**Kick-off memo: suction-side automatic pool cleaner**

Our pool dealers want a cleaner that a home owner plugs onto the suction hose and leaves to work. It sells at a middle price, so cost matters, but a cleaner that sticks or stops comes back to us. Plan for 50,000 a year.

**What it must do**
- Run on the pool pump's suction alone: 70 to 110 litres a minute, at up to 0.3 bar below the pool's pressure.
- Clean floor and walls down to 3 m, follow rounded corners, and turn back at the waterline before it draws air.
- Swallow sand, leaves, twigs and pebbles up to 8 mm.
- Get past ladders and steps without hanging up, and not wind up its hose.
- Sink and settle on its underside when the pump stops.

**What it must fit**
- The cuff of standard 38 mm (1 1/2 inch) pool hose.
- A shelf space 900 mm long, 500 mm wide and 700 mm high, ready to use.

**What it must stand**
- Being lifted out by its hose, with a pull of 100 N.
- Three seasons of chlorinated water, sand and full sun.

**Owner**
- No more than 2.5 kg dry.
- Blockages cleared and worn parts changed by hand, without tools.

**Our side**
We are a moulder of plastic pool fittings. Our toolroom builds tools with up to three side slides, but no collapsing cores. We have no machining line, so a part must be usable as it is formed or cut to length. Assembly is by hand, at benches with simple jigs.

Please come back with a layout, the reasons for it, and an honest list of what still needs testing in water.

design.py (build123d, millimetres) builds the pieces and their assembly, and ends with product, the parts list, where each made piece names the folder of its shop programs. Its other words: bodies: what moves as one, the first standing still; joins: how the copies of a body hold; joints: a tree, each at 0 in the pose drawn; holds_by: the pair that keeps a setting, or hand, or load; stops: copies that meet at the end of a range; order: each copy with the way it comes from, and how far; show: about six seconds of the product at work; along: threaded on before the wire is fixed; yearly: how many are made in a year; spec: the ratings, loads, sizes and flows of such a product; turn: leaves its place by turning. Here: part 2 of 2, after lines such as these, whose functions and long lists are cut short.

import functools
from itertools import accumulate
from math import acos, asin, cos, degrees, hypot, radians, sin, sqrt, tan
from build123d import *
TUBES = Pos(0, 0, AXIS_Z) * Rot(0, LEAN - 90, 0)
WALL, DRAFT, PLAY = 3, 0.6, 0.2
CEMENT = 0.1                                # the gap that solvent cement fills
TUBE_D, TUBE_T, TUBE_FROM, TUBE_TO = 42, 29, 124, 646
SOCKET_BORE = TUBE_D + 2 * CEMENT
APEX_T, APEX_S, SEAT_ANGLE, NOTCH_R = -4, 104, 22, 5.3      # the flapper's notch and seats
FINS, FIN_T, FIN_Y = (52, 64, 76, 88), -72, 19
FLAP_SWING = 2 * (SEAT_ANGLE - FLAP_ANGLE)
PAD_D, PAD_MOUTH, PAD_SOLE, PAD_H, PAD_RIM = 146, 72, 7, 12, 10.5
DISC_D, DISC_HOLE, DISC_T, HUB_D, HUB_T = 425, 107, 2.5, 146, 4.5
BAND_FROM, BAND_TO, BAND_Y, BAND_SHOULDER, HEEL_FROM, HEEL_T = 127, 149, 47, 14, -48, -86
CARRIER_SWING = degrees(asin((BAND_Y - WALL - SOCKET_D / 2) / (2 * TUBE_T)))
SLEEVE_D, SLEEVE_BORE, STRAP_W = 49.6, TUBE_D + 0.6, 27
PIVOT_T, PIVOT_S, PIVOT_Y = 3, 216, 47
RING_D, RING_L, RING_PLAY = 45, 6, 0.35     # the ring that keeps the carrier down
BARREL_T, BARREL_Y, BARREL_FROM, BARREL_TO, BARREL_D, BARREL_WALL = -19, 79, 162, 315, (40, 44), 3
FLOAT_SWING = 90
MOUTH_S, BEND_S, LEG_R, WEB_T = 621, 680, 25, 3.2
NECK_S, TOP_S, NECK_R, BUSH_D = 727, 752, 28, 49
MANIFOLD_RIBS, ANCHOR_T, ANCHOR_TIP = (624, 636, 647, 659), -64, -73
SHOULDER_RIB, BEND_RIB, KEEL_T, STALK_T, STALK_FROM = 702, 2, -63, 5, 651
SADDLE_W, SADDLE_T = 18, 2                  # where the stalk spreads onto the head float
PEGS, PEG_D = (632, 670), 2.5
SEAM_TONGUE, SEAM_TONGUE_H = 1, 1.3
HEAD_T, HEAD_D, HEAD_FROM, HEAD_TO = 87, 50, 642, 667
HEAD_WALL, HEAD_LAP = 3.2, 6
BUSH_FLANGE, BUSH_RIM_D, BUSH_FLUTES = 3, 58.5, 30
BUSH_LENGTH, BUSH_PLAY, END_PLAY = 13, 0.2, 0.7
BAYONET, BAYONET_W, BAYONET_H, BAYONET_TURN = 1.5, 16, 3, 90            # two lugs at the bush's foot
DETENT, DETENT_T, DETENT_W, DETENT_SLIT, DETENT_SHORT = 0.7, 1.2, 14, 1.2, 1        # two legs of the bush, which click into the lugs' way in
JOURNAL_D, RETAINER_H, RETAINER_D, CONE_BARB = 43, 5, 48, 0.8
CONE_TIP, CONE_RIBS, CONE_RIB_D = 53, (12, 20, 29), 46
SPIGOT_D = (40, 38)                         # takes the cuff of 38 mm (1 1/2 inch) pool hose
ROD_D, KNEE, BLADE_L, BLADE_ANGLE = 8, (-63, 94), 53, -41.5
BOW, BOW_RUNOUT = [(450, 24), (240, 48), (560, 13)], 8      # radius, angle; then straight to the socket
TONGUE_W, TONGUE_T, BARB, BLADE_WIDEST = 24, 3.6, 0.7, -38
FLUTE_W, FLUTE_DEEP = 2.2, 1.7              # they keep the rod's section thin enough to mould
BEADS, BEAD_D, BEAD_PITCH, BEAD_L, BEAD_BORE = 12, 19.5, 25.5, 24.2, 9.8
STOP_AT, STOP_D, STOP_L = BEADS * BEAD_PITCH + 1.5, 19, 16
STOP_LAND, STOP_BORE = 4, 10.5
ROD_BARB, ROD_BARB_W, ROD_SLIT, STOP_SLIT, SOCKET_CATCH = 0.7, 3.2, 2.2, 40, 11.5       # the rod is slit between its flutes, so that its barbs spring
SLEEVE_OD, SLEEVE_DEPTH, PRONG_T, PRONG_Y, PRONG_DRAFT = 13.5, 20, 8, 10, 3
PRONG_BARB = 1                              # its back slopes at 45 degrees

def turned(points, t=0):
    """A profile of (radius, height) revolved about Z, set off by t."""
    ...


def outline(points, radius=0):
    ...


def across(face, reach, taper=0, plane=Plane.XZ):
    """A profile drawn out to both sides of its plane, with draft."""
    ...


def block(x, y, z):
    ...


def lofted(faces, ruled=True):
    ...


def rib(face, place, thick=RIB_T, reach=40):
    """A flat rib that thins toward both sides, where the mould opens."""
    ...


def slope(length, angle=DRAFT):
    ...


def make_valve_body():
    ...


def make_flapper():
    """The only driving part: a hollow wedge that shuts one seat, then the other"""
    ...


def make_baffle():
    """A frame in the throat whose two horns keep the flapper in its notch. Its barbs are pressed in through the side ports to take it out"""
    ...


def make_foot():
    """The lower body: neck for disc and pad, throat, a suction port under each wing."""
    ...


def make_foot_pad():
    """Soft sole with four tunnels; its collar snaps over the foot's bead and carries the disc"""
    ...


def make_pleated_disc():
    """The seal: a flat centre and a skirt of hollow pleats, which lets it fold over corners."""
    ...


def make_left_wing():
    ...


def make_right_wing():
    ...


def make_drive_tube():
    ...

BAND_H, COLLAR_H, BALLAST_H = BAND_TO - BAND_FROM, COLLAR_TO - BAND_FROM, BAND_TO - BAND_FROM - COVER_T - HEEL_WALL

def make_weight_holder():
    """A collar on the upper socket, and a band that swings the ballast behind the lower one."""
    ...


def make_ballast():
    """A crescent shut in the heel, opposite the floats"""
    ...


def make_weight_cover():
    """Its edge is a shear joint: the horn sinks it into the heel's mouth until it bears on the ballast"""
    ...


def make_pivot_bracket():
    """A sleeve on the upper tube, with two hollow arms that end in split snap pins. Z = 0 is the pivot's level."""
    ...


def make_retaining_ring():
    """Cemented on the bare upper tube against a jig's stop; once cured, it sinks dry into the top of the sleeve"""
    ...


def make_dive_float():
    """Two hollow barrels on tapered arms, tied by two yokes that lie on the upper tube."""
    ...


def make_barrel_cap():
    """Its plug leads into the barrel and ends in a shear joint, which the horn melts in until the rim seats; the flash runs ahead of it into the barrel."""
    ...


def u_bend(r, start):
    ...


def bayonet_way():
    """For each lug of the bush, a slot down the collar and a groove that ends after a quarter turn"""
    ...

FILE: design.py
@functools.cache
def manifold_room():
    """Sockets, U-passage and the seat of the swivel. Nothing stands in the way of leaves."""
    bore, seat = SOCKET_BORE / 2, BUSH_D / 2 + BUSH_PLAY
    with BuildPart() as room:
        add(u_bend(LEG_R - WALL, TUBE_TO + 5))
        for side in (1, -1):
            add(turned([(0, MOUTH_S), (bore + 0.9, MOUTH_S), (bore, MOUTH_S + 1), (bore, TUBE_TO), (bore - 1.4, TUBE_TO + 0.1), (bore - 1.4, TUBE_TO + 2), (LEG_R - WALL, TUBE_TO + 5), (0, TUBE_TO + 5)], side * TUBE_T))
        add(turned([(0, NECK_S - 20), (NECK_R - WALL - 8.5, NECK_S - 20), (seat, NECK_S + 1), (seat, TOP_S - 0.7), (seat + 0.7, TOP_S), (0, TOP_S)]))
        add(bayonet_way())
    return room.part


def head_profile(inset):
    """Half the section of the head float's cup, which widens toward its rim."""
    r, straight = HEAD_D / 2 - inset, HEAD_TO - HEAD_FROM
    with BuildSketch() as profile:
        with BuildLine():
            Polyline((0, straight + r), (0, 0), (r + slope(straight, 0.8), 0), (r, straight))
            RadiusArc((r, straight), (0, straight + r), -r)
        make_face()
    return profile.sketch.face()


def head_hull(inset):
    with BuildPart() as hull:
        with BuildSketch(Plane.XZ):
            add(head_profile(inset))
        revolve(axis=Axis.Z)
    return hull.part.moved(Pos(HEAD_T, 0, HEAD_FROM))


def stalk_blank():
    with BuildSketch() as profile:
        with BuildLine():
            ThreePointArc((48, SHOULDER_RIB), (60, 693), (76, 689.5))
            Polyline((76, 689.5), (76, STALK_FROM), (48, STALK_FROM), (48, SHOULDER_RIB))
        make_face()
    return across(profile.sketch.face(), SADDLE_W / 2, 3)


def stalk():
    """The web that carries the head float, and the saddle in which the float is cemented."""
    with BuildPart() as web:
        add(head_hull(-SADDLE_T))
        add(block((0, HEAD_T), (-STALK_T / 2, STALK_T / 2), (MOUTH_S, TOP_S)))
        add(stalk_blank(), mode=Mode.INTERSECT)
        add(head_hull(-0.05), mode=Mode.SUBTRACT)
    return web.part


def manifold_rib(s, proud, anchor):
    r = LEG_R + proud
    with BuildSketch() as plan:
        SlotCenterToCenter(2 * TUBE_T, 2 * r)
        if anchor:
            add(outline([(-TUBE_T - 5, -r + 0.5), (-TUBE_T - 5, r - 0.5), (ANCHOR_TIP - 1, 10), (ANCHOR_TIP - 1, -10)], 5))
    return rib(plan.sketch.face(), Pos(0, 0, s), 2.2, 32)


def prong_way():
    """The slot through three ribs that takes the strap socket's prongs."""
    h, top = PRONG_T / 2 + 0.15, MANIFOLD_RIBS[2] + 3
    return across(Pos(ANCHOR_T, 0) * outline([(-h, MOUTH_S - 2), (h, MOUTH_S - 2), (h, top), (-h, top)]), PRONG_Y / 2 + PLAY, PRONG_DRAFT)


@functools.cache
def manifold_shell():
    """Both halves of the manifold, before they are parted."""
    high = SHOULDER_RIB - BEND_S
    reach, crest = sqrt((TUBE_T + LEG_R) ** 2 - high ** 2), sqrt(TUBE_T ** 2 - high ** 2)
    with BuildSketch() as shoulder:
        Rectangle(2 * crest, 2 * (LEG_R + BEND_RIB))
        with Locations((crest, 0), (-crest, 0)):
            Ellipse(reach - crest + BEND_RIB + 0.3, LEG_R + BEND_RIB)
    with BuildSketch() as keel:
        with BuildLine():
            ThreePointArc((KEEL_T, 672), (-59.5, 688), (-48, SHOULDER_RIB))
            Polyline((-48, SHOULDER_RIB), (-48, MANIFOLD_RIBS[-1]), (KEEL_T, MANIFOLD_RIBS[-1]), (KEEL_T, 672))
        make_face()
    with BuildPart() as shell:
        add(u_bend(LEG_R, MOUTH_S))
        add(turned([(0, NECK_S - 22), (NECK_R - 9, NECK_S - 22), (NECK_R, NECK_S - 1.2), (NECK_R + 1.8, NECK_S - 0.8), (NECK_R + 1.8, NECK_S + 0.8), (NECK_R, NECK_S + 1.2), (NECK_R, TOP_S), (0, TOP_S)]))
        add(across(outline([(-8, MANIFOLD_RIBS[0]), (8, MANIFOLD_RIBS[0]), (8, BEND_S + 8), (-8, BEND_S + 8)]), WEB_T))
        add([across(keel.sketch.face(), WALL / 2), stalk()])
        for s in MANIFOLD_RIBS:
            add(manifold_rib(s, 2.8, True))
        add(manifold_rib(BEND_S + 0.5, BEND_RIB, False))
        add(rib(shoulder.sketch.face(), Pos(0, 0, SHOULDER_RIB), 2.2, 32))
        add(manifold_room(), mode=Mode.SUBTRACT)
        add(prong_way(), mode=Mode.SUBTRACT)
    return shell.part.moved(Pos(0, 0, -MOUTH_S))


def pegs(grow):
    """Two pegs set the halves to each other"""
    return [Pos(0, 0, s - MOUTH_S) * Rot(90, 0, 0) * turned([(0, -1), (PEG_D / 2 + grow, -1), (PEG_D / 2 + grow, 1.4), (PEG_D / 2 - 0.3 + grow, 1.8 + 2 * grow), (0, 1.8 + 2 * grow)]) for s in PEGS]


def seam_tongue(play):
    """The tongue along the middle of the outer wall, or with play its groove, which holds the cement"""
    half, bend, neck = SEAM_TONGUE / 2 + play, TUBE_T + LEG_R - WALL / 2, NECK_R - WALL / 2
    low, high = MANIFOLD_RIBS[0] - play, TOP_S - BUSH_LENGTH - 3 + play
    with BuildPart() as tongue:
        with BuildSketch(Plane.XZ.offset(-0.5)):
            for grow, mode in ((half, Mode.ADD), (-half, Mode.SUBTRACT)):
                with Locations((0, BEND_S - MOUTH_S)):
                    Circle(bend + grow, mode=mode)
                    Rectangle(2 * (bend + grow), BEND_S - low, align=(Align.CENTER, Align.MAX), mode=mode)
                    Rectangle(2 * (neck + grow), high - BEND_S, align=(Align.CENTER, Align.MIN), mode=mode)
        extrude(amount=SEAM_TONGUE_H + play + 0.5)
    return tongue.part


def make_manifold_left():
    with BuildPart() as half:
        add(manifold_shell())
        split(bisect_by=Plane.XZ, keep=Keep.BOTTOM)
        add([seam_tongue(0), *pegs(0)])
    return half.part


def make_manifold_right():
    with BuildPart() as half:
        add(manifold_shell())
        split(bisect_by=Plane.XZ, keep=Keep.TOP)
        add([seam_tongue(CEMENT), *pegs(0.05)], mode=Mode.SUBTRACT)
    return half.part


def make_head_float():
    with BuildPart() as shell:
        with BuildSketch(Plane.XZ):
            add(head_profile(0))
            add(head_profile(HEAD_WALL), mode=Mode.SUBTRACT)
        revolve(axis=Axis.Z)
    return shell.part


def make_head_float_cap():
    r = HEAD_D / 2 + slope(HEAD_TO - HEAD_FROM, 0.8)
    plug = r - HEAD_WALL - CEMENT / 2
    with BuildPart() as cap:
        with BuildSketch(Plane.XZ):
            with BuildLine():
                RadiusArc((0, -r), (r, 0), -r)
                inside = CenterArc((0, 0), r - HEAD_WALL, -90, 68)
                Polyline((r, 0), (plug, 0), (plug - slope(HEAD_LAP, 0.8), HEAD_LAP), (plug - 0.5, HEAD_LAP + 0.5), (plug - 1.3, HEAD_LAP + 0.5), inside @ 1)
                Line(inside @ 0, (0, -r))
            make_face()
        revolve(axis=Axis.Z)
    return cap.part


CONE_NECK = -BUSH_LENGTH - END_PLAY
CONE_END = CONE_NECK - RETAINER_H - 3


def cone_bore(end=CONE_END):
    r = SPIGOT_D[1] / 2 - 2.2
    return turned([(0, end), (r + slope(CONE_TIP - end, 0.8), end), (r, CONE_TIP), (0, CONE_TIP)])


def make_swivel_cone():
    """The hose spigot. Its flange bears on the bush; the retainer sits in the groove at its inner end."""
    r, neck, face = JOURNAL_D / 2, JOURNAL_D / 2 - 1.4, BUSH_FLANGE + 0.1
    profile = [(0, CONE_END), (neck - 0.4, CONE_END), (neck + CONE_BARB, CONE_END + 2.2), (neck + CONE_BARB, CONE_END + 2.9), (neck, CONE_END + 2.9), (neck, CONE_NECK),
               (r - 0.6, CONE_NECK), (r - 0.2, CONE_NECK + 0.6), (r + 0.05, face), (NECK_R + 0.5, face), (NECK_R + 0.5, face + 1.8), (SPIGOT_D[0] / 2, face + 2.4)]
    for z in CONE_RIBS:
        profile += [(SPIGOT_D[0] / 2, z - 1.1), (CONE_RIB_D / 2, z - 0.7), (CONE_RIB_D / 2, z + 0.7), (SPIGOT_D[0] / 2, z + 1.1)]
    with BuildPart() as cone:
        add(turned(profile + [(SPIGOT_D[1] / 2, CONE_TIP - 0.5), (SPIGOT_D[1] / 2 - 0.5, CONE_TIP), (0, CONE_TIP)]))
        add(cone_bore(), mode=Mode.SUBTRACT)
    return cone.part


def detent_relief():
    """The room behind a leg of the bush and the slits beside it; the leg ends short of the foot, so that the retainer doesn't bear on it."""
    half, r, top, end = DETENT_W / 2, BUSH_D / 2 - DETENT_T, -1, DETENT_SHORT - BUSH_LENGTH
    band = lambda low, high: across(outline([(low - 0.1, -BUSH_LENGTH - 1), (high + 0.1, -BUSH_LENGTH - 1), (high - 0.05, top), (low + 0.05, top)]), NECK_R)
    with BuildPart() as room:
        add(turned([(0, -BUSH_LENGTH - 1), (NECK_R, -BUSH_LENGTH - 1), (NECK_R, end), (r + 0.1, end), (r - 0.1, top), (0, top)]))
        add(band(-half - 0.5, half + 0.5), mode=Mode.INTERSECT)
        add([band(half, half + DETENT_SLIT), band(-half - DETENT_SLIT, -half)])
    return room.part


def make_swivel_bush():
    """The swivel's bearing. A quarter turn on its fluted rim takes it out with the cone, to be rinsed or changed."""
    r, bore, foot, rim = BUSH_D / 2, JOURNAL_D / 2 + 0.2, -BUSH_LENGTH, BUSH_RIM_D / 2
    with BuildPart() as bush:
        add(turned([(0, foot), (r - 0.4, foot), (r, foot + 0.5), (r, 0), (rim, 0), (rim - 0.05, BUSH_FLANGE), (0, BUSH_FLANGE)]))
        with BuildSketch():
            with PolarLocations(rim + 1.4, BUSH_FLUTES, 180 / BUSH_FLUTES):
                Circle(2)
        extrude(amount=BUSH_FLANGE, taper=-1, mode=Mode.SUBTRACT)
        # Bayonet lugs
        with BuildPart():
            add(turned([(0, foot), (r + BAYONET - 0.5, foot), (r + BAYONET, foot + 0.5), (r + BAYONET, foot + BAYONET_H), (0, foot + BAYONET_H)]))
            add(block((-rim, rim), (-BAYONET_W / 2, BAYONET_W / 2), (foot, 0)), mode=Mode.INTERSECT)
        # A nose on each leg, ramped all round
        nose, half = r + BUSH_PLAY + DETENT, DETENT_W / 2
        with BuildPart():
            add(turned([(0, foot + 0.6), (r - 0.2, foot + 0.6), (nose, foot + 2.4), (nose, foot + 5.5), (r - 0.2, foot + 7), (0, foot + 7)]))
            flanks = [(half + 1, r - 2.2), (half - 4, r + 3.1), (4 - half, r + 3.1), (-half - 1, r - 2.2)]
            add(across(outline(flanks + [(-x, -y) for x, y in flanks]), BUSH_LENGTH, plane=Plane.XY), mode=Mode.INTERSECT)
        add(turned([(0, foot), (bore + 0.5, foot), (bore + slope(BUSH_LENGTH), foot + 0.4), (bore, -1.5), (bore + 0.1, BUSH_FLANGE - 0.6), (bore + 0.7, BUSH_FLANGE), (0, BUSH_FLANGE)]), mode=Mode.SUBTRACT)
        add(detent_relief(), mode=Mode.SUBTRACT)
    return bush.part


def make_swivel_retainer():
    """A split ring that takes the pull of the hose"""
    bore = JOURNAL_D / 2 - 1.37
    with BuildPart() as ring:
        add(turned([(bore, 0), (RETAINER_D / 2, 0), (RETAINER_D / 2 - 0.1, RETAINER_H), (bore + 0.6, RETAINER_H), (bore + 0.05, RETAINER_H - 0.8)]))
        add(across(outline([(-1.2, -1), (1.2, -1), (1.4, RETAINER_H + 1), (-1.4, RETAINER_H + 1)]), 10, plane=Plane.YZ.offset(bore)), mode=Mode.SUBTRACT)
    return ring.part


# ---------------------------------------------------------------- bumper strap
def along(length):
    """The place on the strap's centre line at this length from the blade's end, with Z along the strap."""
    heading = BLADE_ANGLE
    t, s = KNEE[0] + BLADE_L * sin(radians(heading)), KNEE[1] + BLADE_L * cos(radians(heading))
    for radius, angle in BOW:
        turn = min(angle, degrees(max(length, 0) / radius))
        t += radius * (cos(radians(heading)) - cos(radians(heading + turn)))
        s += radius * (sin(radians(heading + turn)) - sin(radians(heading)))
        heading, length = heading + turn, length - radius * radians(turn)
    return Pos(t, 0, s) * Rot(0, heading, 0) * Pos(0, 0, length)


BOW_L = sum(radius * radians(angle) for radius, angle in BOW)
BOW_END = BLADE_ANGLE + sum(angle for radius, angle in BOW)
SOCKET_AT = BOW_L + BOW_RUNOUT
ELBOW = (ANCHOR_T - along(SOCKET_AT).position.X) / sin(radians(BOW_END))


def rod_path(start, end):
    """The rod's centre line; before 0 and past BOW_L it runs straight."""
    lengths = [start, *(k for k in (0, *accumulate(radius * radians(angle) for radius, angle in BOW)) if start < k < end), end]
    with BuildLine() as path:
        for a, b in zip(lengths, lengths[1:]):
            if 0 < (a + b) / 2 < BOW_L:
                ThreePointArc(*[along(k).position for k in (a, (a + b) / 2, b)])
            else:
                Line(along(a).position, along(b).position)
    return path.line


def rod_barbs(skew=0):
    """Two barbs on the rod's flanks, which catch toward -Z at the origin; skew lays half of each catch face along the mould's pull"""
    r, half, rise = ROD_D / 2, ROD_BARB_W / 2, slope(ROD_BARB_W / 2, skew)
    with BuildPart() as barbs:
        add(turned([(0, -2), (r + ROD_BARB, -2), (r + ROD_BARB, rise + 0.5), (r - 0.2, rise + 2.9), (0, rise + 2.9)]))
        add(across(outline([(-half, 0), (0, 0), (half, rise), (half, 6), (-half, 6)]), ROD_D), mode=Mode.INTERSECT)
    return barbs.part


def rod_slit(start, end):
    """Parts the rod's two lobes; it widens toward both faces, and so do its ends"""
    half, reach = ROD_SLIT / 2, ROD_D / 2 + 1
    waist = outline([(0, half), (reach, half + 0.2), (reach, -half - 0.2), (0, -half), (-reach, -half - 0.2), (-reach, half + 0.2)])
    web = outline([(-0.3, 0), (0.3, 0), (reach + 1, -1.2 * reach - 1), (reach + 1, -10), (-reach - 1, -10), (-reach - 1, -1.2 * reach - 1)])
    with BuildPart() as slit:
        sweep(along(start - 7) * waist, path=rod_path(start - 7, end + 7))
        add([place * across(web, ROD_D) for place in (along(start), along(end) * Rot(180, 0, 0))], mode=Mode.SUBTRACT)
    return slit.part


def make_bumper_strap():
    """A fluted, springy rod on a flat blade."""
    t, catch, w, r = KNEE[0], FINS[0] - 1.4, TONGUE_W / 2, ROD_D / 2
    plate = lambda place, thick, wide: place * outline([(-thick / 2, thick / 4 - wide), (0, -wide), (thick / 2, thick / 4 - wide), (thick / 2, wide - thick / 4), (0, wide), (-thick / 2, wide - thick / 4)])
    with BuildPart() as strap:
        sweep(along(-6) * Face(Wire.make_circle(r)), path=rod_path(-6, SOCKET_AT + SLEEVE_DEPTH - 4))
        add(along(SOCKET_AT + SLEEVE_DEPTH - 4) * turned([(0, 0), (r, 0), (0.5, 4), (0, 4)]))
        add(along(-6) * turned([(0, 0), (r, 0), (2, -16), (0, -16)]))
        knee = Pos(t, 0, KNEE[1]) * Rot(0, BLADE_ANGLE / 2, 0)
        add(lofted([plate(Pos(t, 0, catch + 2), TONGUE_T, w), plate(knee, TONGUE_T / cos(radians(BLADE_ANGLE / 2)), w), plate(along(3 - BLADE_L), TONGUE_T, w), plate(along(BLADE_WIDEST), 4.2, w + 3),
                    plate(along(-18), 4.3, w + 1), plate(along(-4), 4.4, BEAD_D / 2), plate(along(0), 0.8, BEAD_D / 2 - 1)]))
        # The bead stop clicks in between two pairs of barbs, the socket behind a third
        stop = STOP_AT + STOP_LAND
        add([along(STOP_AT - 0.1) * Rot(180, 0, 0) * rod_barbs(), along(stop + 0.1) * rod_barbs(), along(SOCKET_AT + SOCKET_CATCH) * rod_barbs(BOW_END + 1)])
        add([rod_slit(stop - STOP_SLIT / 2, stop + STOP_SLIT / 2), rod_slit(SOCKET_AT + 1, SOCKET_AT + SLEEVE_DEPTH + 2)], mode=Mode.SUBTRACT)
        for side in (1, -1):
            flute = outline([(side * (r + 1), -FLUTE_W * 0.7), (side * (r - FLUTE_DEEP), -FLUTE_W / 4), (side * (r - FLUTE_DEEP), FLUTE_W / 4), (side * (r + 1), FLUTE_W * 0.7)])
            sweep(along(-24) * flute, path=rod_path(-24, SOCKET_AT + SLEEVE_DEPTH + 1), mode=Mode.SUBTRACT)
        # Two prongs with barbs that click behind the last fin
        prongs = [(w, catch + 2), (w, catch), (w + BARB + 0.2, catch), (w + BARB + 0.2, catch - 1), (w - 1, catch - 6)]
        add(across(outline(prongs + [(-y, s) for y, s in prongs[::-1]]), TONGUE_T / 2, plane=Plane.YZ.offset(t)))
        for side in (1, -1):
            add(across(outline([(side * (w - 7), catch - 8), (side * (w - 4.5), catch - 8), (side * (w - 4.5), catch + 20), (side * (w - 7), catch + 20)], 1), 4, -1, Plane.YZ.offset(t)), mode=Mode.SUBTRACT)
    return strap.part


def make_bead():
    r, bore, half = BEAD_D / 2, BEAD_BORE / 2, BEAD_L / 2
    with BuildPart() as bead:
        add(turned([(bore, 0), (bore + 0.15, -half + 0.5), (bore + 0.6, -half), (r - 0.7, -half), (r - 0.15, -half + 0.6), (r, 0),
                    (r - 0.15, half - 0.6), (r - 0.7, half), (bore + 0.6, half), (bore + 0.15, half - 0.5)]))
    return bead.part


def make_bead_stop():
    """The land at its lower end sits between the rod's barbs."""
    r, land, bore = STOP_D / 2, ROD_D / 2 + 0.1, STOP_BORE / 2
    with BuildPart() as stop:
        add(turned([(land, 0.2), (land + 0.2, 0), (r - 0.7, 0), (r, 0.6), (r - 0.2, STOP_L - 0.6), (r - 0.8, STOP_L), (bore + 0.6, STOP_L), (bore + 0.2, STOP_L - 0.5),
                    (bore, STOP_LAND), (land + 0.05, STOP_LAND)]))
    return stop.part


def socket_bore():
    r = ROD_D / 2 + 0.05
    return turned([(0, 0), (r + 0.7, 0), (r + slope(SLEEVE_DEPTH - 4, 0.8), 0.7), (r, SLEEVE_DEPTH - 4), (2.9, SLEEVE_DEPTH - 2.7), (2, ELBOW - 2.5), (0, ELBOW - 2.5)])


def make_strap_socket():
    """Takes the rod's upper end; its two prongs click into the manifold's ribs, and a firm pull frees them. Z runs along the rod."""
    mouth, h, catch = along(SOCKET_AT), PRONG_T / 2, MANIFOLD_RIBS[2] + 1.05
    root = mouth.position.Z + ELBOW * cos(radians(BOW_END))
    prong = [(h, root - 2), (h, catch), (h + PRONG_BARB, catch + PRONG_BARB), (h + PRONG_BARB, catch + 1.6), (h - 0.8, catch + 5.5), (1.2, catch + 5.5), (1.2, root + 2.5)]
    fork = Pos(ANCHOR_T, 0) * outline(prong + [(-t, s) for t, s in prong[::-1]])
    with BuildPart() as socket:
        add(turned([(0, 0), (SLEEVE_OD / 2 - 0.4, 0), (SLEEVE_OD / 2, 0.5), (SLEEVE_OD / 2, SLEEVE_DEPTH + 5), (h + 0.3, ELBOW - 1), (0, ELBOW - 0.8)]))
        add(across(fork, PRONG_Y / 2, PRONG_DRAFT).moved(mouth.inverse()))
        add(socket_bore(), mode=Mode.SUBTRACT)
        # Two windows take the rod's barbs
        half, sill = ROD_BARB_W / 2 + 0.3, SOCKET_CATCH - 0.15
        rise = slope(half, BOW_END + 1)
        add(across(outline([(-half, sill), (0, sill), (half, sill + rise), (half, sill + 4.5), (-half, sill + 4.5)]), SLEEVE_OD, -1), mode=Mode.SUBTRACT)
    return socket.part


def bead_place(k):
    """A bead's axis is the chord of the rod inside it."""
    middle = 0.6 + BEAD_PITCH * (k + 0.5)
    return TUBES * along(middle) * Pos(0.12, 0, 0)


CARRIER = TUBES * Pos(TUBE_T, 0, BAND_FROM)
PIVOT = TUBES * Pos(PIVOT_T, 0, PIVOT_S)
APEX = TUBES * Pos(APEX_T, 0, APEX_S)
SWIVEL = TUBES * Pos(0, 0, TOP_S)
HEAD = TUBES * Pos(HEAD_T, 0, HEAD_FROM)
STOP = TUBES * along(STOP_AT + STOP_LAND / 2)

if __name__ == "__main__":
    tube, cap, bead = make_drive_tube(), make_barrel_cap(), make_bead()
    assembly = Compound(children=[
        TUBES * make_valve_body(),  # Valve body-1
        APEX * Rot(0, FLAP_SWING / 2, 0) * make_flapper(),  # Flapper-1
        Location() * make_foot(),  # Foot-1
        Location() * make_baffle(),  # Baffle-1
        Location() * make_foot_pad(),  # Foot pad-1
        Location() * make_pleated_disc(),  # Pleated disc-1
        Location() * make_left_wing(),  # Left wing-1
        Location() * make_right_wing(),  # Right wing-1
        *[TUBES * Pos(side * TUBE_T, 0, TUBE_FROM) * tube for side in (1, -1)],  # Drive tube
        CARRIER * make_weight_holder(),  # Weight holder-1
        CARRIER * make_ballast(),  # Ballast-1
        CARRIER * make_weight_cover(),  # Weight cover-1
        TUBES * Pos(TUBE_T, 0, PIVOT_S) * make_pivot_bracket(),  # Pivot bracket-1
        TUBES * Pos(TUBE_T, 0, PIVOT_S + STRAP_W / 2 - RING_L) * make_retaining_ring(),  # Retaining ring-1
        PIVOT * make_dive_float(),  # Dive float-1
        *[PIVOT * Pos(BARREL_T, side * BARREL_Y, BARREL_TO) * cap for side in (1, -1)],  # Barrel cap
        TUBES * Pos(0, 0, MOUTH_S) * make_manifold_left(),  # Manifold left-1
        TUBES * Pos(0, 0, MOUTH_S) * make_manifold_right(),  # Manifold right-1
        HEAD * make_head_float(),  # Head float-1
        HEAD * make_head_float_cap(),  # Head float cap-1
        SWIVEL * make_swivel_bush(),  # Swivel bush-1
        SWIVEL * make_swivel_cone(),  # Swivel cone-1
        SWIVEL * Pos(0, 0, CONE_NECK - RETAINER_H - 0.05) * make_swivel_retainer(),  # Swivel retainer-1
        TUBES * make_bumper_strap(),  # Bumper strap-1
        *[bead_place(k) * bead for k in range(BEADS)],  # Bead
        STOP * Pos(0, 0, -STOP_LAND / 2) * make_bead_stop(),  # Bead stop-1
        TUBES * along(SOCKET_AT) * make_strap_socket(),  # Strap socket-1
    ])

BLUE, GREY, DARK = "#0c3590 plastic", "#434446 plastic", "#1d1b2b plastic"
PIECES = {
    "Valve body": ("ASA", BLUE), "Flapper": ("acetal (POM)", "white plastic"), "Foot": ("ASA", BLUE), "Baffle": ("ASA", BLUE), "Foot pad": ("TPU", DARK), "Pleated disc": ("TPU", DARK),
    "Left wing": ("TPU", GREY), "Right wing": ("TPU", GREY), "Drive tube": ("PVC", GREY), "Weight holder": ("PP", GREY), "Ballast": ("brass CC754S", "brass"),
    "Weight cover": ("PP", GREY), "Pivot bracket": ("PP", GREY), "Retaining ring": ("ASA", GREY), "Dive float": ("PP", GREY), "Barrel cap": ("PP", GREY),
    "Manifold left": ("ASA", BLUE), "Manifold right": ("ASA", BLUE), "Head float": ("ASA", BLUE), "Head float cap": ("ASA", BLUE),
    "Swivel bush": ("HDPE", "#d8d8d0 plastic"), "Swivel cone": ("PVC", BLUE), "Swivel retainer": ("PP", "white plastic"),
    "Bumper strap": ("PP", BLUE), "Bead": ("HDPE", BLUE), "Bead stop": ("PP", BLUE), "Strap socket": ("PP", BLUE),
}


def spot(place):
    return [round(v, 3) for v in place.position]


def way(place, vector=(0, 0, 1), length=1):
    return [round(v * length, 5) for v in (place * Pos(vector)).position - place.position]


UP, DOWN, FRONT = way(TUBES), way(TUBES, (0, 0, -1)), way(TUBES, (1, 0, 0))
BEAD_NUMBERS = range(1, BEADS + 1)
# The bead stop's way along the rod: round the tight part of the bow, then up the flat part in short steps
STOP_TURN = 23
STOP_MARKS = [(TUBES * along(STOP_AT + STOP_LAND / 2 + BOW[1][0] * radians(STOP_TURN) + 30 * k)).position for k in range(7)]
STOP_PATH = [[round(v, 3) for v in b - a] for a, b in zip(STOP_MARKS, STOP_MARKS[1:])]
STEERING = [(8, 0), (20, 0), (33, 0), (43, 0), (47, 5), (47, 13), (47, 18), (47, 12), (47, 0), (47, -12),
            (50, -18), (62, -12), (78, -4), (88, 0), (80, 0), (62, 0), (42, 0), (24, 0), (9, 0), (0, 0)]       # dive float, carrier

product = {
    "name": "Suction-side automatic pool cleaner",
    "yearly": 50000,
    "pieces": {name: {"folder": name.lower().replace(" ", "_"), "material": material, "finish": finish} for name, (material, finish) in PIECES.items()},

    "bodies": {
        "frame": ["Valve body-1"],
        "flapper": ["Flapper-1"],
        "disc": ["Pleated disc-1"],
        "carrier": ["Weight holder-1", "Ballast-1", "Weight cover-1", "Pivot bracket-1"],
        "dive float": ["Dive float-1", "Barrel cap-1", "Barrel cap-2"],
        "swivel": ["Swivel cone-1", "Swivel retainer-1"],
        **{f"bead {k}": [f"Bead-{k}"] for k in BEAD_NUMBERS},
    },
    # The glue is solvent cement, in lapped joints of ASA and PVC. The welds are ultrasonic shear joints in PP, drawn with the band that melts
    # The bracket is also keyed to the holder, and both lie between the socket's mouth and the retaining ring
    "joins": [
        ["Foot-1", "Valve body-1", "glue"], ["Baffle-1", "Foot-1", "snap"], ["Foot pad-1", "Foot-1", "snap"], ["Left wing-1", "Foot-1", "snap"], ["Right wing-1", "Foot-1", "snap"],
        ["Drive tube-1", "Valve body-1", "glue"], ["Drive tube-2", "Valve body-1", "glue"],
        *[[f"Drive tube-{k}", half, "glue"] for k in (1, 2) for half in ("Manifold left-1", "Manifold right-1")],
        ["Manifold left-1", "Manifold right-1", "glue"], ["Head float cap-1", "Head float-1", "glue"],
        ["Head float-1", "Manifold left-1", "glue"], ["Head float-1", "Manifold right-1", "glue"],
        ["Swivel retainer-1", "Swivel cone-1", "snap"], ["Swivel bush-1", "Manifold left-1", "snap"], ["Swivel bush-1", "Manifold right-1", "snap"],
        ["Ballast-1", "Weight holder-1", "press"], ["Weight cover-1", "Weight holder-1", "weld"], ["Pivot bracket-1", "Weight holder-1", "press"], ["Retaining ring-1", "Drive tube-1", "glue"],
        ["Barrel cap-1", "Dive float-1", "weld"], ["Barrel cap-2", "Dive float-1", "weld"], ["Dive float-1", "Pivot bracket-1", "snap"],
        ["Bumper strap-1", "Valve body-1", "snap"], ["Bead stop-1", "Bumper strap-1", "snap"], ["Strap socket-1", "Bumper strap-1", "snap"],
        ["Strap socket-1", "Manifold left-1", "snap"], ["Strap socket-1", "Manifold right-1", "snap"],
    ],
    "joints": [
        # The flapper has no pin: it rocks loose in its notch
        {"name": "flapper", "type": "hinge", "on": "frame", "moves": "flapper", "at": spot(APEX), "axis": [0, -1, 0], "range": [0, FLAP_SWING], "holds_by": "load"},
        {"name": "disc", "type": "hinge", "on": "frame", "moves": "disc", "at": [0, 0, PAD_H + HUB_T / 2], "axis": [0, 0, 1]},
        {"name": "carrier", "type": "hinge", "on": "frame", "moves": "carrier", "at": spot(CARRIER * Pos(0, 0, COLLAR_H)), "axis": UP, "range": [-CARRIER_SWING, CARRIER_SWING], "holds_by": "load"},
        {"name": "dive float", "type": "hinge", "on": "carrier", "moves": "dive float", "at": spot(PIVOT), "axis": [0, 1, 0], "range": [0, FLOAT_SWING], "holds_by": "load"},
        {"name": "swivel", "type": "hinge", "on": "frame", "moves": "swivel", "at": spot(SWIVEL), "axis": UP},
        *[{"name": f"bead {k}", "type": "hinge", "on": "frame", "moves": f"bead {k}", "at": spot(bead_place(k - 1)), "axis": way(bead_place(k - 1))} for k in BEAD_NUMBERS],
    ],
    "stops": [
        {"joint": "flapper", "at": 0, "between": ["Flapper-1", "Valve body-1"]},
        {"joint": "flapper", "at": FLAP_SWING, "between": ["Flapper-1", "Valve body-1"]},
        {"joint": "carrier", "at": -CARRIER_SWING, "between": ["Weight holder-1", "Valve body-1"]},
        {"joint": "carrier", "at": CARRIER_SWING, "between": ["Weight holder-1", "Valve body-1"]},
        {"joint": "dive float", "at": 0, "between": ["Dive float-1", "Drive tube-1"]},
        {"joint": "dive float", "at": FLOAT_SWING, "between": ["Dive float-1", "Pivot bracket-1"]},
    ],
    "order": [
        {"put": ["Valve body-1"]},
        {"put": ["Foot-1"], "from": [0, 0, -1], "travel": 40},
        {"put": ["Flapper-1"], "turn": {"at": spot(APEX), "axis": [0, -1, 0], "angle": FLAP_SWING / 2}, "path": [way(TUBES, length=-64), [0, 0, -110]]},
        {"put": ["Baffle-1"], "from": [0, 0, -1], "travel": 70},
        {"group": "bumper", "steps": [
            {"put": ["Bumper strap-1"]},
            *[{"put": [f"Bead-{k}"], "along": "Bumper strap-1"} for k in BEAD_NUMBERS],
            {"put": ["Bead stop-1"], "turn": {"at": spot(STOP * Pos(BOW[1][0], 0, 0)), "axis": [0, 1, 0], "angle": STOP_TURN}, "path": STOP_PATH},
            {"put": ["Strap socket-1"], "from": way(TUBES * along(SOCKET_AT)), "travel": SLEEVE_DEPTH + 10}]},
        {"put": ["@bumper"], "from": UP, "travel": 130},
        {"group": "carrier", "steps": [
            {"put": ["Weight holder-1"]},
            {"put": ["Ballast-1"], "from": DOWN, "travel": 30},
            {"put": ["Weight cover-1"], "from": DOWN, "travel": 15},
            {"put": ["Pivot bracket-1"], "from": UP, "travel": 25}]},
        {"put": ["@carrier"], "path": [way(TUBES, length=50), way(TUBES, (1, 0, 0), 200)]},
        {"group": "upper tube", "steps": [{"put": ["Drive tube-1"]}, {"put": ["Retaining ring-1"], "from": DOWN, "travel": 120}]},
        {"put": ["@upper tube"], "from": UP, "travel": 540},
        {"put": ["Drive tube-2"], "from": UP, "travel": 540},
        {"group": "head float", "steps": [{"put": ["Head float-1"]}, {"put": ["Head float cap-1"], "from": DOWN, "travel": 15}]},
        {"group": "swivel", "steps": [
            {"put": ["Swivel cone-1"]},
            {"put": ["Swivel bush-1"], "from": DOWN, "travel": 30},
            {"put": ["Swivel retainer-1"], "from": DOWN, "travel": 15}]},
        {"group": "manifold", "steps": [
            {"put": ["Manifold right-1"]},
            {"put": ["Manifold left-1"], "from": [0, 1, 0], "travel": 35},
            {"put": ["@head float"], "from": FRONT, "travel": 30}]},
        {"put": ["@manifold"], "from": UP, "travel": 45},
        {"put": ["@swivel"], "turn": {"at": spot(SWIVEL), "axis": UP, "angle": BAYONET_TURN}, "from": UP, "travel": 40},
        {"group": "dive float", "steps": [{"put": ["Dive float-1"]}, {"put": ["Barrel cap-1", "Barrel cap-2"], "from": UP, "travel": 15}]},
        {"put": ["@dive float"], "from": FRONT, "travel": 160},
        {"put": ["Pleated disc-1"], "from": [0, 0, -1], "travel": 30},
        {"put": ["Foot pad-1"], "from": [0, 0, -1], "travel": 20},
        {"put": ["Left wing-1"], "from": [1, 0, 0], "travel": 280},
        {"put": ["Right wing-1"], "from": [1, 0, 0], "travel": 280},
    ],
    "show": [{"move": {"flapper": FLAP_SWING * (beat % 2), "dive float": lift, "carrier": swing, "disc": 4 * beat, "swivel": 12 * beat,
                       **{f"bead {k}": 25 * beat for k in BEAD_NUMBERS}}, "seconds": 0.3, "steady": True}
             for beat, (lift, swing) in enumerate(STEERING, 1)],
    # No motor, board or cable: the pool pump's suction is the only supply
    "spec": {
        "grams": 2200,
        "size": [815, DISC_D, 605],
        "depth_m": 3,       # the deep end of a home pool
        # The 0.3 bar is suction, below the pressure of the pool; water enters at the two side ports as well
        "flows": [{"of": "water", "bar": 0.3, "in": [0, 0, PAD_SOLE], "out": spot(SWIVEL * Pos(0, 0, CONE_TIP - 3)), "open": {"flapper": seat}, "bore": 12} for seat in (0, FLAP_SWING)],
        "loads": [{"on": "Swivel cone-1", "newtons": 100, "way": UP}],      # lifted out of the pool by its hose
    },
}
